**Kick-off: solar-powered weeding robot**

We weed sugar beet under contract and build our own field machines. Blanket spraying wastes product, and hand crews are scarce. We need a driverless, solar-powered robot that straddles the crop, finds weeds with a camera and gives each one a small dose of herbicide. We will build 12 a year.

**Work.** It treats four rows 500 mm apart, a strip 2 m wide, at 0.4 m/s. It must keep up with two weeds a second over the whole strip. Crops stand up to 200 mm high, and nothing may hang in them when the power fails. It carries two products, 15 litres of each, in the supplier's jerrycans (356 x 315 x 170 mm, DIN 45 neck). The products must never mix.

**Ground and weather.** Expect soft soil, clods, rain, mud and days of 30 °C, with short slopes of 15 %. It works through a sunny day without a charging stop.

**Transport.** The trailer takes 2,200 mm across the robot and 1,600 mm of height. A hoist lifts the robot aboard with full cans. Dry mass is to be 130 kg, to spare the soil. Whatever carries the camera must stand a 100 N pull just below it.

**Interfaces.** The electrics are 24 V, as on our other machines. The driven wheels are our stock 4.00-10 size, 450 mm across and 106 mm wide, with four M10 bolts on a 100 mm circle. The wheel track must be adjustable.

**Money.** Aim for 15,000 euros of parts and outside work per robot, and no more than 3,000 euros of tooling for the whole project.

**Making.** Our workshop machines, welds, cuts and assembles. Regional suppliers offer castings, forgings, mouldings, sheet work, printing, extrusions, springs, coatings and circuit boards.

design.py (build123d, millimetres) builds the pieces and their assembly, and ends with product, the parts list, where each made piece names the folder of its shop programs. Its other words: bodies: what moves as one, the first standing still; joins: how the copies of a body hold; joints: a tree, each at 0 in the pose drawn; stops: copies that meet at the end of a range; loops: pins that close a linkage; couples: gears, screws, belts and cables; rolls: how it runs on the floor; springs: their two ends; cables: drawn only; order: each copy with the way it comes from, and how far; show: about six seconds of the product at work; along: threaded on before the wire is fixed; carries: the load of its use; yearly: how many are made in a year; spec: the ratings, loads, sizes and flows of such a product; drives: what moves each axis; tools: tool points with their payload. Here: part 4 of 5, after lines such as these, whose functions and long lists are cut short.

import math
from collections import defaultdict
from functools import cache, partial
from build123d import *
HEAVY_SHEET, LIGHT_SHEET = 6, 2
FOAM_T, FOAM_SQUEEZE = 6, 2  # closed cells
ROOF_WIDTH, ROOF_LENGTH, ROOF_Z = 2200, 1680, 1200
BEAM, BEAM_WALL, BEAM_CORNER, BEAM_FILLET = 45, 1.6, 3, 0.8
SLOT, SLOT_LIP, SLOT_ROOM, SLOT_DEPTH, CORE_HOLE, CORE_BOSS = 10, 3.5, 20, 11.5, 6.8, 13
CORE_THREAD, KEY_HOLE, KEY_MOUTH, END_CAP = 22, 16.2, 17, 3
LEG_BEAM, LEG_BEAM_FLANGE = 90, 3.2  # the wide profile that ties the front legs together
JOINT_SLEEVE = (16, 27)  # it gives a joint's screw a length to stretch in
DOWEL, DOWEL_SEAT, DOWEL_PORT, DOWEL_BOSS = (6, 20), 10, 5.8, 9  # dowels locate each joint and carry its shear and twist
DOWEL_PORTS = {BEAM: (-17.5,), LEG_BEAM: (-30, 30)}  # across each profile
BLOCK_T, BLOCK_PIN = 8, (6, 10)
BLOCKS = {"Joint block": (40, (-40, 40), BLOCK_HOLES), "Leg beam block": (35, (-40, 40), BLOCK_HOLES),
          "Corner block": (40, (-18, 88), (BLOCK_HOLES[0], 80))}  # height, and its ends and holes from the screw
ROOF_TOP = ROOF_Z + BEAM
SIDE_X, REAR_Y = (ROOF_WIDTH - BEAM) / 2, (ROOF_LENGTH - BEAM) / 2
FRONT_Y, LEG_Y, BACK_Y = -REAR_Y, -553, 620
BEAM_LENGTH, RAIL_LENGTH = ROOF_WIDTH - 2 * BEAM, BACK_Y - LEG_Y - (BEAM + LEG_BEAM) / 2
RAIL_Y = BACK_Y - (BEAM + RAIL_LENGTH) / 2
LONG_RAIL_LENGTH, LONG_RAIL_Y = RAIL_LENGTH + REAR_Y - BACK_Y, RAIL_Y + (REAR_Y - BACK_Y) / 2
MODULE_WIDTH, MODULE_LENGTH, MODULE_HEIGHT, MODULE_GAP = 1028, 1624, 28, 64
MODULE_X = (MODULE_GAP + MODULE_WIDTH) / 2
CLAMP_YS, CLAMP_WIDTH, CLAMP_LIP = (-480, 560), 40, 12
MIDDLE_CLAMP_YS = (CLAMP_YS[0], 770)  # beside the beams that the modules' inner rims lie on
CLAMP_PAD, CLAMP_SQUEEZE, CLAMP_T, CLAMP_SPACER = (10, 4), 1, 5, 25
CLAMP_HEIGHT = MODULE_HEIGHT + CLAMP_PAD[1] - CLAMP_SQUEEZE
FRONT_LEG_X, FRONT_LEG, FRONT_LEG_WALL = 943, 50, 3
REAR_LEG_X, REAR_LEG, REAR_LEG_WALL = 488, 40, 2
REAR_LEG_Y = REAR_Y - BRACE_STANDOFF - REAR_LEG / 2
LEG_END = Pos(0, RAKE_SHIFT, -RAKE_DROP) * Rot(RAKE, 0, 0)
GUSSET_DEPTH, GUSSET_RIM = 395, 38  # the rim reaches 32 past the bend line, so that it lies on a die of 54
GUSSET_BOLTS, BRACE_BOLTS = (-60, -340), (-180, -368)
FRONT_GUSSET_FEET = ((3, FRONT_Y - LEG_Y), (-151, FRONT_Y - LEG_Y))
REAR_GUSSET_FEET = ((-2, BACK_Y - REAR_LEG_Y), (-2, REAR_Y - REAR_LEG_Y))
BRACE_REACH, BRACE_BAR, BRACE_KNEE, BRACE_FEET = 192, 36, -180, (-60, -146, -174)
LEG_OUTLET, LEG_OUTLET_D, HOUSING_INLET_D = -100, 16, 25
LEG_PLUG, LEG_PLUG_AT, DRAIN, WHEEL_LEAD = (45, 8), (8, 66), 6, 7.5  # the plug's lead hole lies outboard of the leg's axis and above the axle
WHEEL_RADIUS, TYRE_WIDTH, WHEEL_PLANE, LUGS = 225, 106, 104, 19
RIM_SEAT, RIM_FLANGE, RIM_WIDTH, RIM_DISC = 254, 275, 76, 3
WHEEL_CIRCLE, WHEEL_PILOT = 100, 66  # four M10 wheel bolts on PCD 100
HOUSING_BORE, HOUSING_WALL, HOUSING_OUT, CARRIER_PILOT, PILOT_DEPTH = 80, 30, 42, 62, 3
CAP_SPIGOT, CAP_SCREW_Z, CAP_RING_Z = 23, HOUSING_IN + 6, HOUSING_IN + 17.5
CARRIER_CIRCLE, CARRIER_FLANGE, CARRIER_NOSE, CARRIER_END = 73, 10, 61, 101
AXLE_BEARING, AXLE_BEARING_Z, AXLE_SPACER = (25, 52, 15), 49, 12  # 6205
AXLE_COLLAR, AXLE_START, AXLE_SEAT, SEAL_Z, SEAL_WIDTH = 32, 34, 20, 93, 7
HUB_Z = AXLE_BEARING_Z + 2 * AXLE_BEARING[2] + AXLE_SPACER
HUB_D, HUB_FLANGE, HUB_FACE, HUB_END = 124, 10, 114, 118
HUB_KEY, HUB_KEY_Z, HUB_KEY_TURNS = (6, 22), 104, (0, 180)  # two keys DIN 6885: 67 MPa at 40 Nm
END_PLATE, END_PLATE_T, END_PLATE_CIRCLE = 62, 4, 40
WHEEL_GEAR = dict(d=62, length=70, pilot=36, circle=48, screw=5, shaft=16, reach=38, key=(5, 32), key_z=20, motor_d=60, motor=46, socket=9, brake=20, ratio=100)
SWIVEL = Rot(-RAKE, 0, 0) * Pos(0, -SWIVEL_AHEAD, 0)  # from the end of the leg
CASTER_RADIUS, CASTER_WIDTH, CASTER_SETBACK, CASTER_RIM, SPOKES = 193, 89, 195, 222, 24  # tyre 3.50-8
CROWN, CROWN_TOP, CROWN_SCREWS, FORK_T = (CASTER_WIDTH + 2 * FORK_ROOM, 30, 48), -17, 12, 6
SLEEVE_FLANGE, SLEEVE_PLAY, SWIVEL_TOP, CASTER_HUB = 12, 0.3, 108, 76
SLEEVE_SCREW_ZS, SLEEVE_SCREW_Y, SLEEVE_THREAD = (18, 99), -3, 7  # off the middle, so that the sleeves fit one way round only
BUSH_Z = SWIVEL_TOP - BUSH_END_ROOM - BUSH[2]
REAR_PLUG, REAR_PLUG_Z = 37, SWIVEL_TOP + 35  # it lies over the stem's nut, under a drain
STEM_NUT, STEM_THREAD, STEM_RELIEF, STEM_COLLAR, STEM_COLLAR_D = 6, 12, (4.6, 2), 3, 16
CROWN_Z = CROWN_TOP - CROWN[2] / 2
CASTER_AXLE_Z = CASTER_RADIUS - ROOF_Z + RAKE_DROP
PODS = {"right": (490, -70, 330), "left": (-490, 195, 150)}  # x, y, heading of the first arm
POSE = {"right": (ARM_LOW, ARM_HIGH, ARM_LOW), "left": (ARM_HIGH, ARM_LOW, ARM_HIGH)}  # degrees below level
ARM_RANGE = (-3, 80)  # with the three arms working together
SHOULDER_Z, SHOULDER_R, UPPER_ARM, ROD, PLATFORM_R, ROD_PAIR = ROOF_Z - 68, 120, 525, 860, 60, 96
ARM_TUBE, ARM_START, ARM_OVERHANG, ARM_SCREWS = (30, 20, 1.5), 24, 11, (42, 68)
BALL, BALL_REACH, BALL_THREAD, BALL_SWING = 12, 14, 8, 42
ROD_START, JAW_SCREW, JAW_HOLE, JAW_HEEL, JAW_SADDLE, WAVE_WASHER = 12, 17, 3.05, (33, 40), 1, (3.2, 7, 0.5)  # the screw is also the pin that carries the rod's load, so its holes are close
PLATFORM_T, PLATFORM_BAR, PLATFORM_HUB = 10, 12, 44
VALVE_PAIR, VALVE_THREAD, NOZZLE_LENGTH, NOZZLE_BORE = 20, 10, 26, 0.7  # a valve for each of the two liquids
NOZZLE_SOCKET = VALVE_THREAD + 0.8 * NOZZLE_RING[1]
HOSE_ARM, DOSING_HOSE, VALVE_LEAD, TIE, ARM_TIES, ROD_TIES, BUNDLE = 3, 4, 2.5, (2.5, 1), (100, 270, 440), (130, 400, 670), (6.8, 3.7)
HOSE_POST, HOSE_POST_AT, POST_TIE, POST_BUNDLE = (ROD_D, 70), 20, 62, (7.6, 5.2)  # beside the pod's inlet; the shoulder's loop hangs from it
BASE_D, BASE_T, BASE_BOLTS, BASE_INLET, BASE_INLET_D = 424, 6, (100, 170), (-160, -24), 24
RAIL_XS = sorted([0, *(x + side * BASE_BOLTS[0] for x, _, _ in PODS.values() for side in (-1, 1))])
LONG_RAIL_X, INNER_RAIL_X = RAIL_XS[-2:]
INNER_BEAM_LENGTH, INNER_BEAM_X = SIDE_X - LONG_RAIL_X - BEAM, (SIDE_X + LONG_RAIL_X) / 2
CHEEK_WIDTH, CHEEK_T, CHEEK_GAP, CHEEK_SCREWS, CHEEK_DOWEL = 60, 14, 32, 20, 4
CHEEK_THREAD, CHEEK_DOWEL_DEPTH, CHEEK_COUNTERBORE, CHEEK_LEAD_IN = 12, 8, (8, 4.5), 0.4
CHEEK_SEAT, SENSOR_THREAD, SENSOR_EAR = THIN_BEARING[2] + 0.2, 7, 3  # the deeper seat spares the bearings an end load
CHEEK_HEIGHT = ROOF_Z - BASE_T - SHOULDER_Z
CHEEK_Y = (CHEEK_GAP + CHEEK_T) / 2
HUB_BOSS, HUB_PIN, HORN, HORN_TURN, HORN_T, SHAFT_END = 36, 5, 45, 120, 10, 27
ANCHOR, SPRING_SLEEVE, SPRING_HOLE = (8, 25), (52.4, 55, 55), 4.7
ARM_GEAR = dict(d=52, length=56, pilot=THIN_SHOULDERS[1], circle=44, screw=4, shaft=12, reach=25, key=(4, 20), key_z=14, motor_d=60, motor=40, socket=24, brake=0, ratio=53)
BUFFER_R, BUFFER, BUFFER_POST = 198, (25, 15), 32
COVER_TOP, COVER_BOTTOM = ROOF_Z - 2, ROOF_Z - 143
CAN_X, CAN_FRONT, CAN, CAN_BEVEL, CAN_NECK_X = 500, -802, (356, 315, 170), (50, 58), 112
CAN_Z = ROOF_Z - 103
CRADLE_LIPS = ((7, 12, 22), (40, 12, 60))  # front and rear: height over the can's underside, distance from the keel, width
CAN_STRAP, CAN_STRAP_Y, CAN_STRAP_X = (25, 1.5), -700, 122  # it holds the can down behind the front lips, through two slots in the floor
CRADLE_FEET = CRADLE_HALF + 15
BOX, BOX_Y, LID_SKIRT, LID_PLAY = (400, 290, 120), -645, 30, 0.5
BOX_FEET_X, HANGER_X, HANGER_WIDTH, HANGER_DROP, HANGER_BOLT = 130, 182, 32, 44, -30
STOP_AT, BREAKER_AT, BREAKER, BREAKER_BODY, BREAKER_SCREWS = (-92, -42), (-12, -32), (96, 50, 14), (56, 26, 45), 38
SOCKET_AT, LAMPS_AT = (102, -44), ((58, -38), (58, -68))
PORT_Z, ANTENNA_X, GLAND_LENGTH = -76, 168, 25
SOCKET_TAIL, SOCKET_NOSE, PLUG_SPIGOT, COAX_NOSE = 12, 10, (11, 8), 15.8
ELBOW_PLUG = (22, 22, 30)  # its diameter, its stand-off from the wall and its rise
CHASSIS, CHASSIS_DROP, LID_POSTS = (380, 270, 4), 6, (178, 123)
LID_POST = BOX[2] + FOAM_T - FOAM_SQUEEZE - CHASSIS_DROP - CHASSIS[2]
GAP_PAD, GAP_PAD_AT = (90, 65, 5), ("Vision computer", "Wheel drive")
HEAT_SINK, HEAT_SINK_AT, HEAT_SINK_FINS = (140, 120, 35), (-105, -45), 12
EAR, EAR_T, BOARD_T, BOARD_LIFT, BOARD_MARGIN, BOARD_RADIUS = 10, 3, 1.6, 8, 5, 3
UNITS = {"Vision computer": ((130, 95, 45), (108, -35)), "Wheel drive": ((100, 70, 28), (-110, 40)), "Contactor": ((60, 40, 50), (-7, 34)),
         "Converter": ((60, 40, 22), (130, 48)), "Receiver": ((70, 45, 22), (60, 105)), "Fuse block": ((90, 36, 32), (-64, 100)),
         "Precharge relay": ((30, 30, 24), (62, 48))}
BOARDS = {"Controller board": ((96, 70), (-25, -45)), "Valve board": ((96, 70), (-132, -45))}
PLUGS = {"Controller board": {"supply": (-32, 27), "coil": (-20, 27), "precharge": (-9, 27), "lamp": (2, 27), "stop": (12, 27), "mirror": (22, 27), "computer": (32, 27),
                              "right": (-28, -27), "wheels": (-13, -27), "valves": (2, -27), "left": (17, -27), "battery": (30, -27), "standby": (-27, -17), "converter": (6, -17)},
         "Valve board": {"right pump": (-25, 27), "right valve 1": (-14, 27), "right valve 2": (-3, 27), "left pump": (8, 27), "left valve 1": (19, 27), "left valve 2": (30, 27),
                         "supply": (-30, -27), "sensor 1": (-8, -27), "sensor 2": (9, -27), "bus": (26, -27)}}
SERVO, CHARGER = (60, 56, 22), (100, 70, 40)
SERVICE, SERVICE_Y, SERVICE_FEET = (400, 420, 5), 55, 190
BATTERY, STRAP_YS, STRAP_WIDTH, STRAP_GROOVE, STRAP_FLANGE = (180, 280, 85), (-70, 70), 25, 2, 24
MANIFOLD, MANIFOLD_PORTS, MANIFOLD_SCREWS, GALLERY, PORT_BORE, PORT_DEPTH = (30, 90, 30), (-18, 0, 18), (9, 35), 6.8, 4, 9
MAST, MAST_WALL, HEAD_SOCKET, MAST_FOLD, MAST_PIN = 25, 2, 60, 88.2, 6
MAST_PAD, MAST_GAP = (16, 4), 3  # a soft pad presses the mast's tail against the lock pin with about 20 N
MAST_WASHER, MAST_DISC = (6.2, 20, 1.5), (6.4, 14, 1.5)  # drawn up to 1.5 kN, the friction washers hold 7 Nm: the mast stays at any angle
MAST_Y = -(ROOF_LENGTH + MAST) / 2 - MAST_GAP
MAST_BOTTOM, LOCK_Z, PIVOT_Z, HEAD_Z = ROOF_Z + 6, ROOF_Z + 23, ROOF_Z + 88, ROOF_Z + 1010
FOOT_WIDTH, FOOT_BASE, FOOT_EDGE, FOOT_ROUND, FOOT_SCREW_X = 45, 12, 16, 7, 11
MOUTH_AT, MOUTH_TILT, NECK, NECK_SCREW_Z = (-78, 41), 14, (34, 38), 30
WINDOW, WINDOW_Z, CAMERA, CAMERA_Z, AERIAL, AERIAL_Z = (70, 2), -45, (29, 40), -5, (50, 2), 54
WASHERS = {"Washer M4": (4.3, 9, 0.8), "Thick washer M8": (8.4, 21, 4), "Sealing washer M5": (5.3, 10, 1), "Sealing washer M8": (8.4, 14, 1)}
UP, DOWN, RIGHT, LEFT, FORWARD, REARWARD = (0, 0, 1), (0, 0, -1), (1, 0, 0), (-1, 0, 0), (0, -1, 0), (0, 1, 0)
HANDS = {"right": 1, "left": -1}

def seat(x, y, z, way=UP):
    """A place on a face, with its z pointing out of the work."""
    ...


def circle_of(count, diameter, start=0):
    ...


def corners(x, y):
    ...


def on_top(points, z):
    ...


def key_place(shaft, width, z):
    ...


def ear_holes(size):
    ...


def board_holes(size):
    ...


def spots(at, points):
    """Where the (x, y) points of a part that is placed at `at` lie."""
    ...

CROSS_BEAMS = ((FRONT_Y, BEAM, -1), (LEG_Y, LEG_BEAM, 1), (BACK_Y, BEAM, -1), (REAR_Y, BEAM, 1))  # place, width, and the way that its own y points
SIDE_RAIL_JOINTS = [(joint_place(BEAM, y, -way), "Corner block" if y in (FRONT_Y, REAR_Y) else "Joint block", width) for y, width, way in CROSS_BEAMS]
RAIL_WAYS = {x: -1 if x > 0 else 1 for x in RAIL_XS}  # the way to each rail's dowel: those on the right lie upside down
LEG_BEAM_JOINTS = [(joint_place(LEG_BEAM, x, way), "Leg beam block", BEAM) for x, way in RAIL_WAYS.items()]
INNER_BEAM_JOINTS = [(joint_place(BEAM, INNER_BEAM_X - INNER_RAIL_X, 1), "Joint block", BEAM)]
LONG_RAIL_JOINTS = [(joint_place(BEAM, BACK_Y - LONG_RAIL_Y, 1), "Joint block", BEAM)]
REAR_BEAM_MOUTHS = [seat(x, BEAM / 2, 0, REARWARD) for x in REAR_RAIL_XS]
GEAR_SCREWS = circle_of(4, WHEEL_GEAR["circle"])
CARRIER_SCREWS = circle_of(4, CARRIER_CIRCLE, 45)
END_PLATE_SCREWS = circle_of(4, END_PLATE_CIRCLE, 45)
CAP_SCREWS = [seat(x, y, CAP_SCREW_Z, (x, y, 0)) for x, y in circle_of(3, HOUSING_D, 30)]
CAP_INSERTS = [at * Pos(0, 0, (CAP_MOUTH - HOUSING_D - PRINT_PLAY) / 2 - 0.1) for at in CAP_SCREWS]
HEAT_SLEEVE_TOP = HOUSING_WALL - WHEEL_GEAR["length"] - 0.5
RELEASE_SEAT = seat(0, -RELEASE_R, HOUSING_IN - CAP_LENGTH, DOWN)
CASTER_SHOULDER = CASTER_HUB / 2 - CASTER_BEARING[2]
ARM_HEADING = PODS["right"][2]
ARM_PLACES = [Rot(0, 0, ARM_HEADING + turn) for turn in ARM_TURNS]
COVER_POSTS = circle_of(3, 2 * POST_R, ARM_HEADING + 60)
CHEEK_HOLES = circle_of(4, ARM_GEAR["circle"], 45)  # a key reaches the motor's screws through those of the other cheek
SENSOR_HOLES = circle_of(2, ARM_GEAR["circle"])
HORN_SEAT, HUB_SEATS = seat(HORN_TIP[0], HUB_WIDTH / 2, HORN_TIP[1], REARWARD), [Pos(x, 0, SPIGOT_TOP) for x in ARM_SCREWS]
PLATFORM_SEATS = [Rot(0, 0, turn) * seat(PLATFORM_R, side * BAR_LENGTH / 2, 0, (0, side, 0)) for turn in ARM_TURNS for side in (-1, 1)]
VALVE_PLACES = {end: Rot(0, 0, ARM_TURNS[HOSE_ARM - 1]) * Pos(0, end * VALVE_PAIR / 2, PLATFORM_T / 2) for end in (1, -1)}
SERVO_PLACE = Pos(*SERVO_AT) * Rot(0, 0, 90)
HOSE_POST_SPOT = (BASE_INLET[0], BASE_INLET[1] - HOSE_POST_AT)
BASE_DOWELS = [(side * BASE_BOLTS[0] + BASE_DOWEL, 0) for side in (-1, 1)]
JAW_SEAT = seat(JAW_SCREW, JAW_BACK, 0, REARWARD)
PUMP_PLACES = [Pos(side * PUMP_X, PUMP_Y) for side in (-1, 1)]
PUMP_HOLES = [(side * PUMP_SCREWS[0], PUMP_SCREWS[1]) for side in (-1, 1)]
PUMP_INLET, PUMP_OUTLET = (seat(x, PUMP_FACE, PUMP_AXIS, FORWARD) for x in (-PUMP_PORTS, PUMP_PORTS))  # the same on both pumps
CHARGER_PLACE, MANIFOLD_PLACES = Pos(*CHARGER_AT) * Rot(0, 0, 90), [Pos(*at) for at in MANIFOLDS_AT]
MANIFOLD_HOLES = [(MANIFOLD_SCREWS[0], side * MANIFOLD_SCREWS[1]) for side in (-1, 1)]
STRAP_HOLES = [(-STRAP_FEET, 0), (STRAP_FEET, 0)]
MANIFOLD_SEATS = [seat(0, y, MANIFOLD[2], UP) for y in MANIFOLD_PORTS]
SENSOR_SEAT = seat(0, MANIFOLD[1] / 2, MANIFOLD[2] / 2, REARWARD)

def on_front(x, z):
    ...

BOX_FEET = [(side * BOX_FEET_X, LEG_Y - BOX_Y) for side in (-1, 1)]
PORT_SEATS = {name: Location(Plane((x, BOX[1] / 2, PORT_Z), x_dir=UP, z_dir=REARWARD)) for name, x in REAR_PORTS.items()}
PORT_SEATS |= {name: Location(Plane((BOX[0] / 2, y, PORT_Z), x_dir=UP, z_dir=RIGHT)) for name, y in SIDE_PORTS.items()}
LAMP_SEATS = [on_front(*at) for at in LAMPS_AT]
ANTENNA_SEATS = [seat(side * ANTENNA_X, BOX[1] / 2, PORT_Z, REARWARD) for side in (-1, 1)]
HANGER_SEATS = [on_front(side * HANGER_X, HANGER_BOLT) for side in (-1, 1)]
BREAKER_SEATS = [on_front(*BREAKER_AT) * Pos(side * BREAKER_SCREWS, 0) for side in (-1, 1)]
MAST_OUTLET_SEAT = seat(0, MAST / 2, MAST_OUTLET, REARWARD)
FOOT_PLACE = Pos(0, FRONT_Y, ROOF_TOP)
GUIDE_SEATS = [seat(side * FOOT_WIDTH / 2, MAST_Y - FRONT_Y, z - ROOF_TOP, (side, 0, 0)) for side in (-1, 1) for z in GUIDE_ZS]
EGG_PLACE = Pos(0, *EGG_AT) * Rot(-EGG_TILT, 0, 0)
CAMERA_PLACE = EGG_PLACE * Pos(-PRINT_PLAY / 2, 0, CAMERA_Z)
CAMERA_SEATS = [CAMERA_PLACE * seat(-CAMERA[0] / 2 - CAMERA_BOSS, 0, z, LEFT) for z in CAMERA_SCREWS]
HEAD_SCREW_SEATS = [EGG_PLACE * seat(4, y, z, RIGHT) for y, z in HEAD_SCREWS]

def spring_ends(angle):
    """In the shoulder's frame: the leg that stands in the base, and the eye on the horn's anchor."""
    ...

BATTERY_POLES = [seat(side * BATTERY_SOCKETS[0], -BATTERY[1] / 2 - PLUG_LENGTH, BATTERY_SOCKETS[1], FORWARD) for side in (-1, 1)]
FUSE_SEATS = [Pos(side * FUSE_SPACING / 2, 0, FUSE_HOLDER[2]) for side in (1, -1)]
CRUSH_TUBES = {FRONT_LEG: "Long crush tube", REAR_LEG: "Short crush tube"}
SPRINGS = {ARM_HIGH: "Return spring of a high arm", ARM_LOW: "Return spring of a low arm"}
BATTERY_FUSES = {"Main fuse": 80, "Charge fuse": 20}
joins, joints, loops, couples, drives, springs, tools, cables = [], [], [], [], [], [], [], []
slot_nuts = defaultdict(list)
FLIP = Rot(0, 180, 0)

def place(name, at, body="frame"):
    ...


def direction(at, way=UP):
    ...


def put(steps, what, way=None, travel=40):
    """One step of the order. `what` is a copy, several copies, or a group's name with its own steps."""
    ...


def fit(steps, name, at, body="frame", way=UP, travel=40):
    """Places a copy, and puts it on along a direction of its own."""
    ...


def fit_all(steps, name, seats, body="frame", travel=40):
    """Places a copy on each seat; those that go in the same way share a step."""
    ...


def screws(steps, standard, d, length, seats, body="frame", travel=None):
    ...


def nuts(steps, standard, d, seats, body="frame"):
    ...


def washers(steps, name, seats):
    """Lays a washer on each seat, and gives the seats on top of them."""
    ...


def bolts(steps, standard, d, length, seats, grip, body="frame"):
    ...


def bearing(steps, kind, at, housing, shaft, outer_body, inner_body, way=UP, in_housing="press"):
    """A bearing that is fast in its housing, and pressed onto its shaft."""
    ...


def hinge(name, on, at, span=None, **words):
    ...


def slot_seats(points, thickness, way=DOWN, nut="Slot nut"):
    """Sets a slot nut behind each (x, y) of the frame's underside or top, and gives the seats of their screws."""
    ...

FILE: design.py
def to_frame(steps, points, thickness, way=DOWN, washer=None, standard="ISO4762", travel=None):
    seats = slot_seats(points, thickness, way)
    if washer:
        seats, thickness = washers(steps, washer, seats), thickness + WASHERS[washer][2]
    screws(steps, standard, 8, next(size for size in (45, 22, 20, 16, 14, 12) if size - thickness < SLOT_DEPTH), seats, travel=travel)


def point(at, x=0, y=0, z=0):
    return (at * Pos(x, y, z)).position


def unit_on(steps, name, at, size):
    fit(steps, name, at)
    screws(steps, "ISO4762", 4, 8, [at * s for s in on_top(ear_holes(size), EAR_T)])

def gearmotor(name, unit, size, at, turn, rating):
    """The steps that build a gearmotor with its key; the shaft is turned by `turn` about z."""
    steps, rotor_body = [], f"{name} rotor"
    output, rotor, stator = place(f"{unit} gear output", at * turn, name), place(f"{unit} rotor", at, rotor_body), place(f"{unit} stator", at)
    put(steps, [place(f"{unit} gearbox", at), output, stator, rotor, place(f"{unit} encoder", at), *([place("Wheel brake", at)] if size["brake"] else [])])
    fit(steps, f"{unit} shaft key", at * turn * key_place(size["shaft"], size["key"][0], size["key_z"]), name, travel=10)
    couples.append({"follows": rotor_body, "drive": name, "ratio": size["ratio"], "between": [rotor, output], "unit": True})
    drives.append({"joint": name, "by": [stator, rotor], **rating})
    return steps


def leg_bolts(steps, size, seats):
    """Crush tubes, washers and bolts through a leg and a plate, from the seats of their heads."""
    grip, washer = size + HEAVY_SHEET, "Thick washer M8"
    fit_all(steps, CRUSH_TUBES[size], seats, travel=grip + 10)
    screws(steps, "ISO7380", 8, size + 30, washers(steps, washer, seats))
    nuts(steps, "ISO10511", 8, washers(steps, washer, [at * Pos(0, 0, -grip) * FLIP for at in seats]))


def leg_plates(steps, side, at, size, gusset_name, feet, brace_name, brace_at):
    """Bolts gusset and knee brace to a leg, and gives the places of the gusset's feet on the frame, and of the brace's."""
    hand = HANDS[side]
    fit(steps, gusset_name, at, way=(hand, 0, 0), travel=220)
    leg_bolts(steps, size, [at * seat(hand * (size / 2 + HEAVY_SHEET), 0, z, (hand, 0, 0)) for z in GUSSET_BOLTS])
    put(steps, place(brace_name, brace_at), REARWARD, 60)
    leg_bolts(steps, size, [at * seat(0, -size / 2, z, FORWARD) for z in BRACE_BOLTS])
    return spots(at, [(hand * x, y) for x, y in feet]), [(at.position.X + hand * x, brace_at.position.Y) for x in BRACE_FEET]


def drive_place(hand):
    return Location(Plane((hand * FRONT_LEG_X, LEG_Y, WHEEL_RADIUS), x_dir=(0, hand, 0), z_dir=(hand, 0, 0)))


def front_leg(order, side):
    hand, wheel, steps = HANDS[side], f"{side} wheel", []
    top, at = Pos(hand * FRONT_LEG_X, LEG_Y, ROOF_Z), drive_place(hand)
    leg = fit(steps, "Front leg", top)
    housing = fit(steps, "Drive housing", at, way=FORWARD)
    joins.append([leg, housing, "weld"])  # TIG fillet
    joins.append([fit(steps, "Leg grommet", top * seat(0, -FRONT_LEG / 2, LEG_OUTLET, FORWARD)), leg, "snap"])  # rubber that is pushed in
    plug_at = Pos(at.position) * Pos(0, 0, LEG_PLUG_AT[1]) * Rot(0, 0, 90 - 90 * hand)
    joins.append([fit(steps, "Leg plug", plug_at, travel=ROOF_Z - WHEEL_RADIUS), leg, "press"])

    # 180 W give 0.55 Nm; 100:1 at 73% makes 40 Nm, and 3,000 rpm make 30 at the wheel, or 0.71 m/s
    motor = gearmotor(wheel, "Wheel", WHEEL_GEAR, at * Pos(0, 0, HOUSING_WALL) * Rot(0, 0, -90), Rot(0, 0, 90), {"rated": 40, "peak": 80, "speed": 180, "brake": True})
    sleeve = fit(motor, "Heat sleeve", at * Pos(0, 0, HEAT_SLEEVE_TOP), way=DOWN, travel=100)
    joins.append([sleeve, drives[-1]["by"][0], "glue"])  # thermal adhesive
    put(steps, (f"{side} wheel motor", motor), direction(at, DOWN), 200)
    steps.append({"put": [place("Heat paste", at * Pos(0, 0, HEAT_SLEEVE_TOP))], "in_place": "poured"})
    joins.append([steps[-1]["put"][0], sleeve, "glue"])
    screws(steps, "ISO10642", 5, 20, [at * s for s in on_top(GEAR_SCREWS, HOUSING_OUT - PILOT_DEPTH)])

    cartridge = []
    carrier, axle = fit(cartridge, "Bearing carrier", at), place("Drive axle", at, wheel)
    bearing(cartridge, "Axle", at * Pos(0, 0, AXLE_BEARING_Z), carrier, axle, "frame", wheel, DOWN)
    put(cartridge, axle, direction(at, DOWN), 100)
    fit(cartridge, "Axle spacer", at * Pos(0, 0, AXLE_BEARING_Z + AXLE_BEARING[2]), wheel, travel=60)
    bearing(cartridge, "Axle", at * Pos(0, 0, HUB_Z - AXLE_BEARING[2]), carrier, axle, "frame", wheel)
    fit_all(cartridge, "Hub key", [at * Rot(0, 0, turn) * key_place(AXLE_SEAT, HUB_KEY[0], HUB_KEY_Z) for turn in HUB_KEY_TURNS], wheel, 5)
    joins.append([fit(cartridge, "Shaft seal", at * Pos(0, 0, SEAL_Z)), carrier, "press"])
    put(steps, (f"{side} axle", cartridge), direction(at))  # on flange sealant
    screws(steps, "ISO4762", 6, 20, [at * s for s in on_top(CARRIER_SCREWS, HOUSING_OUT + CARRIER_FLANGE)])
    fit(steps, "Wheel hub", at, wheel)
    fit(steps, "End plate", at * Pos(0, 0, HUB_END), wheel)
    screws(steps, "ISO7380", 8, 16, [at * Pos(0, 0, HUB_END + END_PLATE_T)], wheel)  # hub and plate are keyed to the axle, so nothing turns under its head
    screws(steps, "ISO7380", 4, 10, [at * s for s in on_top(END_PLATE_SCREWS, HUB_END + END_PLATE_T)], wheel)

    cap = []
    lid = fit(cap, "Drive cap", at)
    joins.extend([copy, lid, "press"] for copy in fit_all(cap, "Cap insert", [at * s for s in CAP_INSERTS], travel=10))  # set hot
    fit(cap, "Cap ring", at * Pos(0, 0, CAP_RING_Z))
    joins.append([fit(cap, "Release plug", at * RELEASE_SEAT), lid, "snap"])  # rubber that is pushed in
    put(steps, (f"{side} cap", cap), direction(at, DOWN), 60)
    screws(steps, "ISO4762", 3, 8, [at * s for s in CAP_SCREWS])

    feet, brace_feet = leg_plates(steps, side, top, FRONT_LEG, f"{side.title()} front gusset", FRONT_GUSSET_FEET, f"{side.title()} knee brace", top)
    put(order, (f"{side} front leg", steps), DOWN)
    to_frame(order, feet, HEAVY_SHEET)
    to_frame(order, brace_feet, HEAVY_SHEET, washer="Thick washer M8", travel=GUSSET_DEPTH)

    tyre = place("Drive tyre", Pos(hand * (FRONT_LEG_X + WHEEL_PLANE), LEG_Y, WHEEL_RADIUS) * Rot(0, 0, 90) * Rot(90, 0, 0), wheel)  # both treads point the same way
    put(order, [place("Drive rim", at, wheel), tyre], direction(at), 80)
    screws(order, "ISO4017", 10, 16, [at * s for s in on_top(circle_of(4, WHEEL_CIRCLE), HUB_FACE + RIM_DISC)], wheel)
    hinge(wheel, "frame", seat(*at.position, RIGHT))
    hinge(f"{wheel} rotor", "frame", seat(*at.position, RIGHT))
    return [wheel, tyre]


def rear_leg(order, side):
    hand, fork, wheel = HANDS[side], f"{side} swivel", f"{side} caster"
    top, steps, swivel, hub = Pos(hand * REAR_LEG_X, REAR_LEG_Y, ROOF_Z), [], [], []
    leg_end = top * LEG_END
    at = leg_end * SWIVEL
    crown = fit(swivel, "Fork crown", at * Pos(0, 0, CROWN_Z), fork)
    stem = fit(swivel, "Swivel stem", at, fork, travel=60)
    joins.append([stem, crown, "press"])
    bolts(swivel, "ISO7380", 6, 40, [at * seat(0, -CROWN[1] / 2, CROWN_Z, FORWARD)], CROWN[1], fork)
    lower, upper = [], []  # the bearing is pressed into its sleeve by its outer ring, and then onto the stem by its inner one
    lower_at, upper_at = (leg_end * Pos(0, 0, z) for z in SLEEVE_SCREW_ZS)
    bearing(lower, "Thin", at * Pos(0, 0, -SLEEVE_FLANGE), fit(lower, "Swivel sleeve", lower_at), stem, "frame", fork, DOWN)
    sleeve = fit(upper, "Upper swivel sleeve", upper_at)
    joins.append([fit(upper, "Swivel bush", at * Pos(0, 0, BUSH_Z), way=DOWN), sleeve, "press"])  # a wrapped bush's bore comes to size in its seat
    put(swivel, (f"{side} lower sleeve", lower), direction(at), SWIVEL_TOP + 40)
    put(swivel, (f"{side} upper sleeve", upper), direction(at), 70)  # the journal is greased against rust
    fit(swivel, "Stem collar", at * Pos(0, 0, SWIVEL_TOP), fork)
    nuts(swivel, "ISO10511", STEM_NUT, [at * Pos(0, 0, SWIVEL_TOP + STEM_COLLAR)], fork)

    middle = at * seat(0, CASTER_SETBACK, CASTER_AXLE_Z, RIGHT)
    rim, tyre, axle = place("Caster rim", middle, wheel), place("Caster tyre", middle, wheel), place("Caster axle", middle, fork)
    put(hub, [rim, tyre])
    bearing(hub, "Caster", middle * Pos(0, 0, -CASTER_HUB / 2), rim, axle, wheel, fork, DOWN)
    put(hub, axle, RIGHT, CROWN[0])
    bearing(hub, "Caster", middle * Pos(0, 0, CASTER_SHOULDER), rim, axle, wheel, fork)
    fit_all(hub, "Caster spacer", [middle * turn * Pos(0, 0, CASTER_HUB / 2) for turn in (Pos(), FLIP)], fork)
    for end in (1, -1):
        inner = end * CROWN[0] / 2 - FORK_T * (end < 0)
        put(swivel, place("Fork cheek", at * Location(Plane((inner, 0, CROWN_Z), x_dir=REARWARD, z_dir=RIGHT)), fork), (end, 0, 0))
        if end > 0:
            put(swivel, (f"{side} caster wheel", hub), LEFT)
        holes = [(0, CROWN_Z - CROWN_SCREWS), (0, CROWN_Z + CROWN_SCREWS), (CASTER_SETBACK, CASTER_AXLE_Z)]
        screws(swivel, "ISO7380", 8, 20, [at * seat(end * (CROWN[0] / 2 + FORK_T), y, z, (end, 0, 0)) for y, z in holes], fork)

    leg = fit(steps, "Rear leg", top)
    joins.append([fit(steps, "Rear leg plug", leg_end * Pos(0, 0, REAR_PLUG_Z), way=DOWN, travel=REAR_PLUG_Z + 20), leg, "press"])
    put(steps, (f"{side} fork", swivel), direction(leg_end, DOWN), REAR_PLUG_Z)
    screws(steps, "ISO7380", 4, 8, washers(steps, "Washer M4", [leg_end * seat(end * REAR_LEG / 2, SLEEVE_SCREW_Y, z, (end, 0, 0)) for end in (1, -1) for z in SLEEVE_SCREW_ZS]))
    other = "Left" if hand > 0 else "Right"  # turned half round, the front brace of the other side serves here
    feet, brace_feet = leg_plates(steps, side, top, REAR_LEG, f"{side.title()} rear gusset", REAR_GUSSET_FEET, f"{other} knee brace", Pos(hand * REAR_LEG_X, REAR_Y, ROOF_Z) * Rot(0, 0, 180))
    put(order, (f"{side} rear leg", steps), DOWN)
    for foot in feet:
        to_frame(order, [foot], HEAVY_SHEET)
    to_frame(order, brace_feet, HEAVY_SHEET, washer="Thick washer M8", travel=GUSSET_DEPTH)
    hinge(fork, "frame", at)
    hinge(wheel, fork, middle)
    return [wheel, tyre]


def pod_place(side):
    x, y, heading = PODS[side]
    return Pos(x, y, ROOF_Z) * Rot(0, 0, heading - ARM_HEADING)


def shoulder_places(side):
    return [pod_place(side) * arm * Pos(SHOULDER_R, 0, SHOULDER_Z - ROOF_Z) for arm in ARM_PLACES]


def servo_place(shoulder_at):
    return shoulder_at * Pos(-SHOULDER_R, 0, CHEEK_HEIGHT) * SERVO_PLACE * FLIP


def platform_centre(side):
    """Where three spheres of a rod's length meet, each about an elbow that is moved in by the platform's radius."""
    a, b, c = (point(at * Rot(0, angle, 0), UPPER_ARM) - direction(at, RIGHT) * PLATFORM_R for at, angle in zip(shoulder_places(side), POSE[side]))
    normal = (b - a).cross(c - a)
    middle = a + (normal.cross(b - a) * (c - a).length ** 2 + (c - a).cross(normal) * (b - a).length ** 2) / (2 * normal.length**2)
    return middle - normal.normalized() * math.sqrt(ROD**2 - (middle - a).length ** 2)


def reach_to(side, target):
    """The three shoulders' values that bring the platform to a point."""
    values = {}
    for k, (at, drawn) in enumerate(zip(shoulder_places(side), POSE[side]), 1):
        p = (at.inverse() * Pos(target)).position + Vector(PLATFORM_R, 0, 0)
        angle = math.atan2(-p.Z, p.X) - math.acos((p.length**2 + UPPER_ARM**2 - ROD**2) / (2 * UPPER_ARM * math.hypot(p.X, p.Z)))
        values[f"{side} arm {k}"] = round(math.degrees(angle) - drawn, 1)
    return values


def shoulder(pod, base, arm, at, angle):
    """Two cheeks, the gearmotor, and the shaft with the arm's hub, built aside and screwed under the base."""
    swung = at * Rot(0, angle, 0)
    motor_side, idle_side = (at * Location(Plane((0, end * CHEEK_GAP / 2, 0), x_dir=(-end, 0, 0), z_dir=(0, end, 0))) for end in (1, -1))
    on_shaft = swung * Location(Plane((0, 0, 0), x_dir=RIGHT, z_dir=FORWARD))
    face = motor_side * Pos(0, 0, CHEEK_T) * FLIP
    # 100 W give 0.25 Nm; 53:1 at 75% makes 9.9 Nm. Holding against spring, weight and payload asks 7.9 Nm at the worst corner of the work box,
    # and a move of 60 degrees in 0.35 s adds 5.8: 13.7 Nm at peak, and 8.7 in the mean square at a move every 0.9 s
    steps = gearmotor(arm, "Arm", ARM_GEAR, face, Rot(0, 0, -angle), {"rated": 9.9, "peak": 20, "speed": 360})
    fit(steps, "Spring sleeve", face * Pos(0, 0, -SPRING_SLEEVE[2] - 0.5), travel=100)
    fixed, moving = (point(at, *end) for end in spring_ends(angle))
    springs.append({"copy": fit(steps, SPRINGS[angle], at, way=FORWARD, travel=100), "from": ["frame", fixed], "to": [arm, moving]})
    cheek, shaft = fit(steps, "Shoulder cheek", motor_side, way=DOWN), place("Shoulder shaft", on_shaft, arm)
    screws(steps, "ISO4762", 4, 20, [motor_side * seat(x, y, CHEEK_COUNTERBORE[1], DOWN) for x, y in CHEEK_HOLES])

    spindle, idler = [], []
    idle_cheek = fit(idler, "Shoulder cheek", idle_side)
    put(spindle, shaft)
    hub = fit(spindle, "Arm hub", swung, arm, FORWARD, 60)
    joins.append([fit(spindle, "Hub pin", swung * Pos(0, 0, -16), arm), hub, "press"])
    joins.append([fit(spindle, "Sensor magnet", on_shaft * Pos(0, 0, SHAFT_END - 3), arm), shaft, "glue"])
    for end, housing in ((motor_side, cheek), (idle_side, idle_cheek)):  # pressed on by the inner ring; the outer one later slides into its cheek, on retaining compound
        bearing(spindle, "Thin", end, housing, shaft, "frame", arm, UP, "glue")
    put(steps, (f"{arm} spindle", spindle), direction(at, FORWARD))
    fit(steps, "Spring anchor", swung * HORN_SEAT, arm)  # the spring is slack; the hub is then turned down, and rests on its buffer once the shoulder is on the base

    fit(idler, "Angle sensor", idle_side * Pos(0, 0, CHEEK_T))
    screws(idler, "ISO4762", 3, 8, [idle_side * s for s in on_top(SENSOR_HOLES, CHEEK_T + SENSOR_EAR)])
    put(steps, (f"{arm} idler", idler), direction(at, FORWARD))

    under = at * Pos(0, 0, CHEEK_HEIGHT)
    fit(pod, "Buffer post", under * Pos(BUFFER_R - SHOULDER_R, 0) * FLIP, travel=8)
    fit(pod, "Buffer", under * Pos(BUFFER_R - SHOULDER_R, 0, -BUFFER_POST) * FLIP, travel=8)
    unit_on(pod, "Servo drive", servo_place(at), SERVO)
    joins.extend([dowel, base, "press"] for dowel in fit_all(pod, "Cheek dowel", [under * Pos(0, y, BASE_T) * FLIP for y in (-CHEEK_Y, CHEEK_Y)]))
    put(pod, (f"{arm} shoulder", steps), DOWN, 80)
    screws(pod, "ISO10642", 5, 16, [under * s for s in on_top(corners(CHEEK_SCREWS, CHEEK_Y), BASE_T)])
    hinge(arm, "frame", at * seat(0, 0, 0, REARWARD), [limit - angle for limit in ARM_RANGE])
    hinge(f"{arm} rotor", "frame", at * seat(0, 0, 0, REARWARD))


def tie(steps, name, seats, tube, body):
    for at in seats:
        steps.append({"put": [place(name, at, body)], "in_place": "tied"})
        joins.append([steps[-1]["put"][0], tube, "tie"])


def rod_place(at, angle, centre, end):
    """Its x runs from the elbow's ball to the platform's, and its z toward the other rod of the pair."""
    out = direction(at, (0, end, 0))
    elbow, wrist = point(at * Rot(0, angle, 0), UPPER_ARM, end * ROD_PAIR / 2), centre + direction(at, RIGHT) * PLATFORM_R + out * ROD_PAIR / 2
    along = (wrist - elbow).normalized()
    return Location(Plane(elbow, x_dir=along, z_dir=along * out.dot(along) - out))


def parallelogram(order, side, k, at, angle, centre, carriage):
    """The upper arm and its two rods."""
    arm, swung, steps = f"{side} arm {k}", at * Rot(0, angle, 0), []
    tube = fit(steps, "Upper arm", swung, arm)
    fit(steps, "Arm plug", swung * Pos(UPPER_ARM, 0), arm, RIGHT)
    joins.append([fit(steps, "Elbow bar", swung * seat(UPPER_ARM, 0, 0, REARWARD), arm, travel=60), tube, "glue"])
    for end in (1, -1):
        fit(steps, "Ball stud", swung * seat(UPPER_ARM, end * ROD_PAIR / 2, 0, (0, -end, 0)), arm, DOWN, BALL_THREAD + 2)
    put(order, (f"{arm} tube", steps), direction(swung, RIGHT), 60)
    screws(order, "ISO7380", 5, 12, [swung * seat(x, 0, -ARM_TUBE[1] / 2, DOWN) for x in ARM_SCREWS], arm)
    tie(order, "Arm tie", [swung * Pos(x, 0) for x in ARM_TIES if k == HOSE_ARM], tube, arm)
    for end, letter in ((1, "a"), (-1, "b")):
        body, out, line, steps = f"{side} rod {k}{letter}", direction(at, (0, end, 0)), rod_place(at, angle, centre, end), []
        elbow, wrist = line.position, point(line, ROD)
        tube = fit(steps, "Lower rod", line, body)
        elbow_ball = line * Rot(90 - 90 * end, 0, 0)  # the screws of a pair point the same way
        ends, across = (elbow_ball, elbow_ball * Pos(ROD, 0) * FLIP), direction(elbow_ball, REARWARD)
        put(steps, [place("Socket jaw", ball, body) for ball in ends], across, 10)
        screws(steps, "ISO7380", 3, 25, [ball * JAW_SEAT for ball in ends], body)
        put(order, (body, steps), across, 20)
        if (k, end) == (1, 1):
            put(order, (f"{side} carriage", carriage), -across, 20)
        for ball in ends:
            jaw = ball * Rot(180, 0, 0)
            fit(order, "Socket jaw", jaw, body, REARWARD, 20)
            fit(order, "Wave washer", jaw * JAW_SEAT, body, travel=10)
            nuts(order, "ISO10511", 3, [jaw * JAW_SEAT * Pos(0, 0, WAVE_WASHER[2])], body)
        tie(order, "Rod tie", [line * Pos(x, 0) for x in ROD_TIES if k == HOSE_ARM], tube, body)
        swing = {"tilt": [-BALL_SWING, BALL_SWING], "lean": [-BALL_SWING, BALL_SWING], "turn": [-50, 50]}
        joints.append({"name": body, "type": "ball", "on": arm, "moves": body, "at": elbow, "axis": out, "range": swing})
        if (k, end) == (1, 1):
            joints.append({"name": f"{side} platform", "type": "ball", "on": body, "moves": f"{side} platform", "at": wrist, "axis": out, "range": swing})
        else:
            loops.append({"between": [body, f"{side} platform"], "type": "ball", "at": wrist, "axis": out})


def delta(order, side):
    at, pod, carriage, centre = pod_place(side), [], [], platform_centre(side)
    arms = list(zip(shoulder_places(side), POSE[side]))
    base = fit(pod, "Arm base", at)
    for k, (shoulder_at, angle) in enumerate(arms, 1):
        shoulder(pod, base, f"{side} arm {k}", shoulder_at, angle)
    joins.append([fit(pod, "Base grommet", at * Pos(*BASE_INLET)), base, "snap"])  # rubber that is pushed in
    joins.extend([dowel, base, "press"] for dowel in fit_all(pod, "Frame dowel", [at * s for s in on_top(BASE_DOWELS, -BASE_T)]))
    fit_all(pod, "Cover post", [at * s * FLIP for s in on_top(COVER_POSTS, -BASE_T)])
    post = fit(pod, "Hose post", at * Pos(*HOSE_POST_SPOT, -BASE_T) * FLIP, travel=8)
    tie(pod, "Post tie", [at * Location(Plane((*HOSE_POST_SPOT, -BASE_T - POST_TIE), x_dir=UP, z_dir=REARWARD))], post, "frame")
    put(order, (f"{side} pod", pod), DOWN)
    to_frame(order, spots(at, corners(*BASE_BOLTS)), BASE_T)

    body, level = f"{side} platform", Pos(centre) * Rot(0, 0, PODS[side][2])
    platform = fit(carriage, "Platform", level, body)
    for stud in PLATFORM_SEATS:
        fit(carriage, "Ball stud", level * stud * Pos(0, 0, BALL_REACH) * FLIP, body, DOWN, BALL_THREAD + 2)
    for valve in VALVE_PLACES.values():
        fit(carriage, "Dosing valve", level * valve, body)
        nozzle = level * valve * Pos(0, 0, -PLATFORM_T) * FLIP
        fit(carriage, "Nozzle ring", nozzle * Pos(0, 0, (VALVE_THREAD + NOZZLE_SOCKET) / 2), body)
        fit(carriage, "Nozzle", nozzle, body)
    tools.append({"on": platform, "at": centre - Vector(0, 0, PLATFORM_T / 2 + NOZZLE_LENGTH), "payload_kg": 0.3})
    for k, (shoulder_at, angle) in enumerate(arms, 1):
        parallelogram(order, side, k, shoulder_at, angle, centre, carriage)
    cover = place("Pod cover", at * Pos(0, 0, COVER_BOTTOM - ROOF_Z))
    order.append({"put": [cover], "path": [(0, 0, -160), direction(level * Rot(0, 0, 60), RIGHT) * 900]})  # down, and out between two arms
    screws(order, "ISO7380", 5, 12, [at * s * FLIP for s in on_top(COVER_POSTS, COVER_BOTTOM - ROOF_Z)])


SERVICE_PLACE = Pos(0, SERVICE_Y, ROOF_Z - SERVICE[2]) * FLIP
BATTERY_PLACE = SERVICE_PLACE * Pos(0, 0, FOAM_T - FOAM_SQUEEZE)
PLUS_POLE, MINUS_POLE = (BATTERY_PLACE * Location(Plane(pole.position, x_dir=RIGHT, z_dir=FORWARD)) for pole in BATTERY_POLES)
BOX_PLACE = Pos(0, BOX_Y, ROOF_Z)
CHASSIS_PLACE = BOX_PLACE * Pos(0, 0, -CHASSIS_DROP - CHASSIS[2]) * FLIP
PIVOT = Pos(0, MAST_Y, PIVOT_Z)
HEAD_PLACE = Pos(0, MAST_Y, HEAD_Z)


def service(order):
    at, steps = SERVICE_PLACE, []
    sheet = fit(steps, "Service plate", at)
    joins.extend([pad, sheet, "glue"] for pad in fit_all(steps, "Battery pad", [at * Pos(0, y) for y in STRAP_YS]))
    fit(steps, "Battery", BATTERY_PLACE)
    fit(steps, "Fuse holder", PLUS_POLE)
    screws(steps, "ISO4762", 8, 16, [PLUS_POLE * Pos(0, 0, 6)])
    for name, way in zip(BATTERY_FUSES, FUSE_SEATS):
        fit(steps, name, PLUS_POLE * way)
    fit(steps, "Minus terminal", MINUS_POLE)
    for y in STRAP_YS:
        fit(steps, "Battery strap", at * Pos(0, y), travel=100)
        screws(steps, "ISO7380", 5, 8, [at * Pos(0, y) * s for s in on_top(STRAP_HOLES, LIGHT_SHEET)])
    unit_on(steps, "Charger", at * CHARGER_PLACE, CHARGER)
    for pump in PUMP_PLACES:
        fit(steps, "Pump", at * pump)
        screws(steps, "ISO4762", 4, 10, [at * pump * s for s in on_top(PUMP_HOLES, EAR_T + 1)])
        fit(steps, "Strainer", at * pump * PUMP_INLET)
        fit(steps, "Filter", at * pump * PUMP_OUTLET)
    for block in (at * manifold for manifold in MANIFOLD_PLACES):
        fit(steps, "Manifold", block)
        screws(steps, "ISO4762", 4, 35, [block * s for s in on_top(MANIFOLD_HOLES, MANIFOLD[2])])
        fit(steps, "Check valve", block * MANIFOLD_SEATS[0])
        fit_all(steps, "Hose fitting", [block * s for s in MANIFOLD_SEATS[1:]])
        fit(steps, "Pressure sensor", block * SENSOR_SEAT)
    put(order, ("service plate", steps), DOWN)
    to_frame(order, [(0, SERVICE_Y + y) for y in (-SERVICE_FEET, SERVICE_FEET)], SERVICE[2])


def can_place(hand):
    return Location(Plane((hand * CAN_X, CAN_FRONT, CAN_Z), x_dir=(-hand, 0, 0), z_dir=REARWARD))


def cap_place(hand):
    return Location(Plane(point(can_place(hand), CAN_NECK_X), x_dir=RIGHT, z_dir=FORWARD))


def can(order, hand):
    """The can goes in and out with its cap on; the hose is coupled last."""
    cradle, steps = fit(order, "Cradle", Pos(hand * CAN_X, 0, ROOF_Z), way=DOWN), []
    to_frame(order, [(hand * CAN_X + x, y) for x in (-CRADLE_FEET, CRADLE_FEET) for y in (FRONT_Y, LEG_Y)], LIGHT_SHEET)
    copy, cap = fit(steps, "Can", can_place(hand)), fit(steps, "Can cap", cap_place(hand))
    put(order, (f"{copy} with its cap", steps))
    order[-1]["path"] = [[0, 0, CRADLE_LIPS[0][0] + 0.5], [0, -CAN[1] - 80, 0]]  # lifted over the lips, with 11 to spare under the beams
    joins.append([copy, cradle, "rests"])
    tie(order, "Can strap", [Pos(hand * CAN_X, CAN_STRAP_Y, CAN_Z) * Rot(0, 0, 90 - 90 * hand)], copy, "frame")
    joins.append([fit(order, "Can coupling", cap_place(hand)), cap, "snap"])

def control_box(order):
    at, t, steps, inner = BOX_PLACE, LIGHT_SHEET, [], []
    behind = Pos(0, 0, -t) * FLIP
    box = fit(steps, "Control box", at)
    joins.extend([copy, box, "press"] for copy in fit_all(steps, "Box standoff", [at * s * FLIP for s in on_top(corners(*LID_POSTS), 0)]))
    for turn, (x, y) in zip((180, 270, 0, 90), corners(BOX[0] / 2, BOX[1] / 2)):
        steps.append({"put": [place("Corner sealant", at * Pos(x, y) * Rot(0, 0, turn))], "in_place": "poured"})
        joins.append([steps[-1]["put"][0], box, "glue"])

    joins.append([fit(steps, "Heat sink", at * Pos(*HEAT_SINK_AT)), box, "glue"])  # thermal adhesive
    chassis = fit(inner, "Chassis", CHASSIS_PLACE)
    joins.extend([pad, chassis, "glue"] for pad in fit_all(inner, "Gap pad", [CHASSIS_PLACE * Pos(*UNITS[name][1], -CHASSIS[2]) * FLIP for name in GAP_PAD_AT]))
    for name, (size, spot) in UNITS.items():
        unit_on(inner, name, CHASSIS_PLACE * Pos(*spot), size)
    for name, (size, spot) in BOARDS.items():
        posts = [CHASSIS_PLACE * Pos(*spot) * s for s in on_top(board_holes(size), 0)]
        fit_all(inner, "Board spacer", posts)
        fit(inner, name, CHASSIS_PLACE * Pos(*spot, BOARD_LIFT))
        screws(inner, "ISO4762", 3, 6, [s * Pos(0, 0, BOARD_LIFT + BOARD_T) for s in posts])
    put(steps, ("chassis", inner), DOWN, 130)
    for hanger, bolt in zip((-HANGER_X, HANGER_X), HANGER_SEATS):
        fit(steps, "Box hanger", at * Pos(hanger, -BOX[1] / 2), way=FORWARD)
        bolts(steps, "ISO7380", 5, 12, washers(steps, "Sealing washer M5", [at * bolt * Pos(0, 0, t)]), 2 * t + WASHERS["Sealing washer M5"][2])

    for kind, ports in (("Wheel", ("right wheel", "left wheel")), ("Harness", ("right pod", "left pod", "service")), ("Data", ("mast",)), ("Coax", ("aerial",))):
        for port in (at * PORT_SEATS[name] for name in ports):
            put(steps, [place(f"{kind} socket", port), place(f"{kind} plug", port)], direction(port))
            nuts(steps, "ISO4035", 16, [port * behind])
    glands = [PORT_SEATS["plus"], PORT_SEATS["minus"]]
    for name, d, seats in (("Gland", 16, glands), ("Vent", 16, [PORT_SEATS["vent"]]), ("Service socket", 16, [on_front(*SOCKET_AT)]), ("Stub antenna", 8, ANTENNA_SEATS), ("Status lamp", 8, LAMP_SEATS)):
        fit_all(steps, name, [at * s for s in seats])
        nuts(steps, "ISO4035", d, [at * s * behind for s in seats])
    fit_all(steps, "Lid post", [CHASSIS_PLACE * s for s in on_top(corners(*LID_POSTS), 0)])
    put(steps, place("Stop contacts", at * on_front(*STOP_AT) * behind), DOWN, 110)
    fit(steps, "Stop button", at * on_front(*STOP_AT))
    fit(steps, "Main breaker", at * on_front(*BREAKER_AT), travel=60)
    bolts(steps, "ISO7380", 4, 12, [at * s * Pos(0, 0, 4) for s in BREAKER_SEATS], 4 + t)
    put(order, ("control box", steps), DOWN)
    to_frame(order, spots(at, BOX_FEET), t, washer="Sealing washer M8")
    to_frame(order, [(x, FRONT_Y) for x in (-HANGER_X, HANGER_X)], t)

    floor, lid = CHASSIS_PLACE * Pos(0, 0, LID_POST), []
    tray_copy = fit(lid, "Box lid", floor * Pos(0, 0, t))
    joins.append([fit(lid, "Lid gasket", floor * Pos(0, 0, -FOAM_T), way=DOWN), tray_copy, "glue"])
    put(order, ("lid", lid), DOWN)
    screws(order, "ISO7380", 5, 12, washers(order, "Sealing washer M5", [floor * s for s in on_top(corners(*LID_POSTS), t)]))


def mast(order):
    pad = fit(order, "Mast pad", seat(0, -ROOF_LENGTH / 2, MAST_BOTTOM + MAST_PAD[0] / 2 + 1, REARWARD), way=DOWN)
    joins.append([pad, "End beam-1", "glue"])
    fit(order, "Mast foot", FOOT_PLACE, travel=60)
    to_frame(order, [(side * FOOT_SCREW_X, FRONT_Y) for side in (-1, 1)], FOOT_BASE, UP)
    front_eye, rear_eye = slot_seats([(0, LEG_Y), (0, BACK_Y)], 0, UP, "Long slot nut")
    eyes = fit_all(order, "Eye bolt", [*washers(order, "Thick washer M8", [front_eye]), Pos(rear_eye.position)])
    steps, inside = [], HEAD_PLACE * EGG_PLACE
    left = fit(steps, "Left head shell", HEAD_PLACE, "mast")
    window, *_ = put(steps, [place("Window", inside * Pos(0, 0, WINDOW_Z), "mast"), place("Camera", HEAD_PLACE * CAMERA_PLACE, "mast"), place("Satellite aerial", inside * Pos(0, 0, AERIAL_Z), "mast")], RIGHT, 60)
    joins.append([window, left, "glue"])  # with the silicone that also seals the seam of the shells
    screws(steps, "ISO4762", 3, 8, [HEAD_PLACE * s for s in CAMERA_SEATS], "mast", 40)
    tube = fit(steps, "Mast", PIVOT, "mast", RIGHT)
    joins.append([fit(steps, "Mast grommet", PIVOT * MAST_OUTLET_SEAT, "mast"), tube, "snap"])  # rubber that is pushed in
    fit(steps, "Right head shell", HEAD_PLACE, "mast", RIGHT, 60)
    screws(steps, "TAPPING", 2.9, 13, [HEAD_PLACE * s for s in HEAD_SCREW_SEATS], "mast")
    bolts(steps, "ISO7380", 4, 40, [HEAD_PLACE * seat(NECK[0] / 2, 0, NECK_SCREW_Z, RIGHT)], NECK[0], "mast")
    joins.extend([washer, tube, "glue"] for washer in fit_all(steps, "Friction washer", [PIVOT * seat(end * MAST / 2, 0, 0, (end, 0, 0)) for end in (1, -1)], "mast"))
    put(order, ("mast", steps), FORWARD)
    screws(order, "ISO4762", MAST_PIN, 60, [PIVOT * seat(FOOT_WIDTH / 2, 0, 0, RIGHT)])
    fit(order, "Disc spring", PIVOT * seat(-FOOT_WIDTH / 2, 0, 0, LEFT))
    nuts(order, "ISO10511", MAST_PIN, [PIVOT * seat(-FOOT_WIDTH / 2 - MAST_DISC[2], 0, 0, LEFT)])
    fit_all(order, "Guide screw", [FOOT_PLACE * s * Pos(0, 0, 0.05) for s in GUIDE_SEATS], travel=12)
    pin_at = seat(-FOOT_WIDTH / 2, MAST_Y, LOCK_Z, LEFT)
    pin = fit(order, "Lock pin", pin_at, "lock pin", travel=60)
    joints.append({"name": "lock pin", "type": "slide", "on": "frame", "moves": "lock pin", "at": pin_at.position, "axis": LEFT, "range": [0, 60], "comes_out": True})
    hinge("mast", "frame", PIVOT * seat(0, 0, 0, LEFT), [0, MAST_FOLD], after={"lock pin": 60}, holds_by=[pin, tube])
    return [{"joint": "mast", "at": 0, "between": [tube, pad]}, {"joint": "mast", "at": MAST_FOLD, "between": [tube, eyes[0]]}]


def padded_clamp(order, name, at, lips):
    """A clamp with a pad over the rim's edge at each x of `lips`, on the side away from the clamp's screw."""
    steps = []
    clamp = fit(steps, name, at)
    pads = [Pos(x + math.copysign(CLAMP_LIP / 2, x - at.position.X), at.position.Y, ROOF_TOP + CLAMP_HEIGHT) for x in lips]
    joins.extend([pad, clamp, "glue"] for pad in put(steps, [place("Clamp pad", pad) for pad in pads], DOWN))
    put(order, (f"{clamp} with pads", steps), UP)


def modules(order):
    for hand in HANDS.values():
        rim, _ = put(order, [place(name, Pos(hand * MODULE_X, 0, ROOF_TOP)) for name in ("Module rim", "Module laminate")], UP)
        joins.extend([rim, beam, "rests"] for beam in ("Leg beam-1", "Rear beam-1"))
    for y in CLAMP_YS:
        for hand in HANDS.values():
            padded_clamp(order, "End clamp", Pos(hand * SIDE_X, y, ROOF_TOP) * Rot(0, 0, 90 - 90 * hand), [hand * (MODULE_X + MODULE_WIDTH / 2)])
    for y in MIDDLE_CLAMP_YS:
        fit(order, "Clamp spacer", Pos(0, y, ROOF_TOP))
        padded_clamp(order, "Middle clamp", Pos(0, y, ROOF_TOP + CLAMP_HEIGHT), [-MODULE_GAP / 2, MODULE_GAP / 2])
    to_frame(order, [(x, y) for x in (-SIDE_X, SIDE_X) for y in CLAMP_YS], CLAMP_T, UP)
    to_frame(order, [(0, y) for y in MIDDLE_CLAMP_YS], CLAMP_HEIGHT + HEAVY_SHEET, UP, standard="ISO7380")


def roof_frame():
    """The first steps: each profile takes its slot nuts and blocks from one end and then its pins and dowels, and the frame is screwed together."""
    order, level = [], ROOF_Z + BEAM / 2

    def lay(name, at, key, way, length=0, width=BEAM, butts=(), group=order):
        steps = []
        copy = fit(steps, name, at)
        if slot_nuts[key]:
            put(steps, slot_nuts[key], direction(at, RIGHT), ROOF_WIDTH)
        if butts:
            blocks = put(steps, [place(block, at * joint * Pos(0, 0, -BEAM_WALL)) for joint, block, _ in butts], direction(at, RIGHT), ROOF_WIDTH)
            for block, (joint, kind, other) in zip(blocks, butts):
                pins = [at * joint * Pos(x, 0, -BLOCK_PIN[1]) for x in BLOCKS[kind][2] if -x not in DOWEL_PORTS[other]]
                joins.extend([pin, held, "press"] for pin in fit_all(steps, "Block pin", pins, travel=15) for held in (block, copy))
        if length:
            for kind, y in zip(("Frame dowel", "Diamond pin"), DOWEL_PORTS[width]):
                ports = [at * Location(Plane((end * (length / 2 - DOWEL_SEAT), y, 0), x_dir=REARWARD, z_dir=(end, 0, 0))) for end in (-1, 1)]
                joins.extend([pin, copy, "press"] for pin in fit_all(steps, kind, ports))
        put(group, (f"{copy} with nuts", steps), way if group else None)
        return copy

    def draw_up(seats, screw=55, group=order):
        fit_all(group, "Joint sleeve", seats, travel=LEG_BEAM)
        screws(group, "ISO4762", 8, screw, [at * Pos(0, 0, JOINT_SLEEVE[1]) for at in seats], travel=LEG_BEAM + 20)

    def rail_place(x, y):
        return Location(Plane((x, y, level), x_dir=REARWARD, z_dir=(0, 0, RAIL_WAYS[x])))

    front, leg, _, rear = (Pos(0, y, level) * Rot(0, 0, 90 - 90 * way) for y, _, way in CROSS_BEAMS)
    lay("Leg beam", leg, ("beam", LEG_Y), None, BEAM_LENGTH, LEG_BEAM, LEG_BEAM_JOINTS)
    lay("Middle rail", rail_place(0, LONG_RAIL_Y), ("rail", 0), REARWARD, LONG_RAIL_LENGTH)
    for side, hand in HANDS.items():
        tee, back = [], Location(Plane((hand * INNER_BEAM_X, BACK_Y, level), x_dir=(-hand, 0, 0), z_dir=(0, 0, hand)))
        lay("Inner rail", rail_place(hand * INNER_RAIL_X, RAIL_Y), ("rail", hand * INNER_RAIL_X), REARWARD, RAIL_LENGTH)
        lay("Long rail", rail_place(hand * LONG_RAIL_X, LONG_RAIL_Y), ("rail", hand * LONG_RAIL_X), None, LONG_RAIL_LENGTH, butts=LONG_RAIL_JOINTS, group=tee)
        lay("Inner beam", back, ("inner beam", hand * INNER_BEAM_X), (hand, 0, 0), INNER_BEAM_LENGTH, butts=INNER_BEAM_JOINTS, group=tee)
        draw_up([back * seat(INNER_BEAM_LENGTH / 2 + BEAM_WALL + BLOCK_T, 0, 0, RIGHT)], group=tee)
        put(order, (f"{side} long rail with its beam", tee), REARWARD)
        draw_up([seat(hand * INNER_RAIL_X, RAIL_Y + RAIL_LENGTH / 2 + BEAM_WALL + BLOCK_T, level, REARWARD)])
    draw_up([seat(x, RAIL_Y - RAIL_LENGTH / 2 - BEAM_WALL - BLOCK_T, level, FORWARD) for x in RAIL_XS])
    lay("Rear beam", rear, ("beam", round(REAR_Y)), REARWARD, BEAM_LENGTH)
    draw_up([rear * mouth * Pos(0, 0, BEAM_WALL - BEAM) for mouth in REAR_BEAM_MOUTHS], screw=45)
    for hand in HANDS.values():
        rail = lay("Side rail", Location(Plane((hand * SIDE_X, 0, level), x_dir=REARWARD, z_dir=(0, 0, hand))), ("rail", round(hand * SIDE_X)), (hand, 0, 0), butts=SIDE_RAIL_JOINTS)
        if hand > 0:
            lay("End beam", front, ("beam", round(FRONT_Y)), LEFT, BEAM_LENGTH)
        draw_up([seat(hand * (BEAM_LENGTH / 2 + BEAM_WALL + BLOCK_T), y, level, (hand, 0, 0)) for y, _, _ in CROSS_BEAMS])
        caps = fit_all(order, "End cap", [seat(hand * SIDE_X, end * (ROOF_LENGTH / 2 - END_CAP), level, (0, end, 0)) for end in (-1, 1)])
        joins.extend([cap, rail, "press"] for cap in caps)
    return order


order = []
wheels = [build(order, side) for build in (front_leg, rear_leg) for side in HANDS]
for side in HANDS:
    delta(order, side)
service(order)
control_box(order)
for hand in HANDS.values():
    can(order, hand)
stops = mast(order)
modules(order)
order = roof_frame() + order


# Cables and hoses; between the beams they are tied to the profiles, and those ties are left out

BAY, OVER_BEAMS, BEND = ROOF_Z + 24, ROOF_TOP + 11, 3.4  # heights of the runs; radius of a bend in diameters
WIRING = ROOF_Z + PORT_Z
CORE = {16: 8, 6: 5, 4: 4.4, 2.5: 3.6}  # mm2 of copper: diameter of a single core with 105 C insulation
TWIN = {2.5: 8, 0.75: 5.4, 0.5: 4.6}  # the same for two cores in a sheath
POLES = ("#b0202a rubber", "black rubber")
HOSE = "#d8d8d0 plastic"
ELBOW_LOOP, WRIST_LOOP = 40, (145, 48)  # how far the loops stand out past the elbow, and out and down from the valves


def lead(d, *route, finish="black rubber"):
    """A cable or hose through corners, which it rounds. A body's name in the route says what carries the corners after it."""
    path, body = [], "frame"
    for entry in route:
        if isinstance(entry, str):
            body = entry
        else:
            path.append((body, Vector(entry)))
    ways = [(b[1] - a[1]).normalized() for a, b in zip(path, path[1:])]
    through = [[*path[0], ways[0]]]
    for (body, corner), before, after in zip(path[1:], ways, ways[1:]):
        cut = max(d, BEND * d * math.tan(math.radians(before.get_angle(after)) / 2))
        through += [[body, corner - before * cut, before], [body, corner + after * cut, after]]
    cables.append({"d": d, "finish": finish, "through": [*through, [*path[-1], ways[-1]]]})


def at_height(p, z):
    return Vector(p.X, p.Y, z)


def plug(name, which):
    """A socket of a unit, by its place in the row, or of a board, by its name."""
    if name in BOARDS:
        return point(CHASSIS_PLACE * Pos(*BOARDS[name][1]), *PLUGS[name][which], BOARD_LIFT + BOARD_T)
    size, spot = UNITS[name]
    return point(CHASSIS_PLACE * Pos(*spot), which, 0, size[2])


def drop(start, lower=0):
    """From a socket in the control box down to the level of the wiring."""
    return [start, at_height(start, WIRING - lower)]


def patch(d, start, end, lower=0, **look):
    lead(d, *drop(start, lower), *drop(end, lower)[::-1], **look)


def to_port(d, start, name, lower=0, aside=(0, 0), **look):
    """From a socket in the control box to the back of a connector in its wall."""
    port = BOX_PLACE * PORT_SEATS[name] * Pos(*aside)
    lead(d, *drop(start, lower), point(port, z=-SOCKET_TAIL - BEND * d - 4), point(port, z=-SOCKET_TAIL), **look)


def from_port(name, aside=(0, 0), height=BAY):
    """Out of an elbow plug and straight up between the rails, clear of the elbow that swings behind the box."""
    mouth = point(BOX_PLACE * PORT_SEATS[name], ELBOW_PLUG[2], 0, ELBOW_PLUG[1]) + Vector(*aside)
    return [mouth, at_height(mouth, height)]
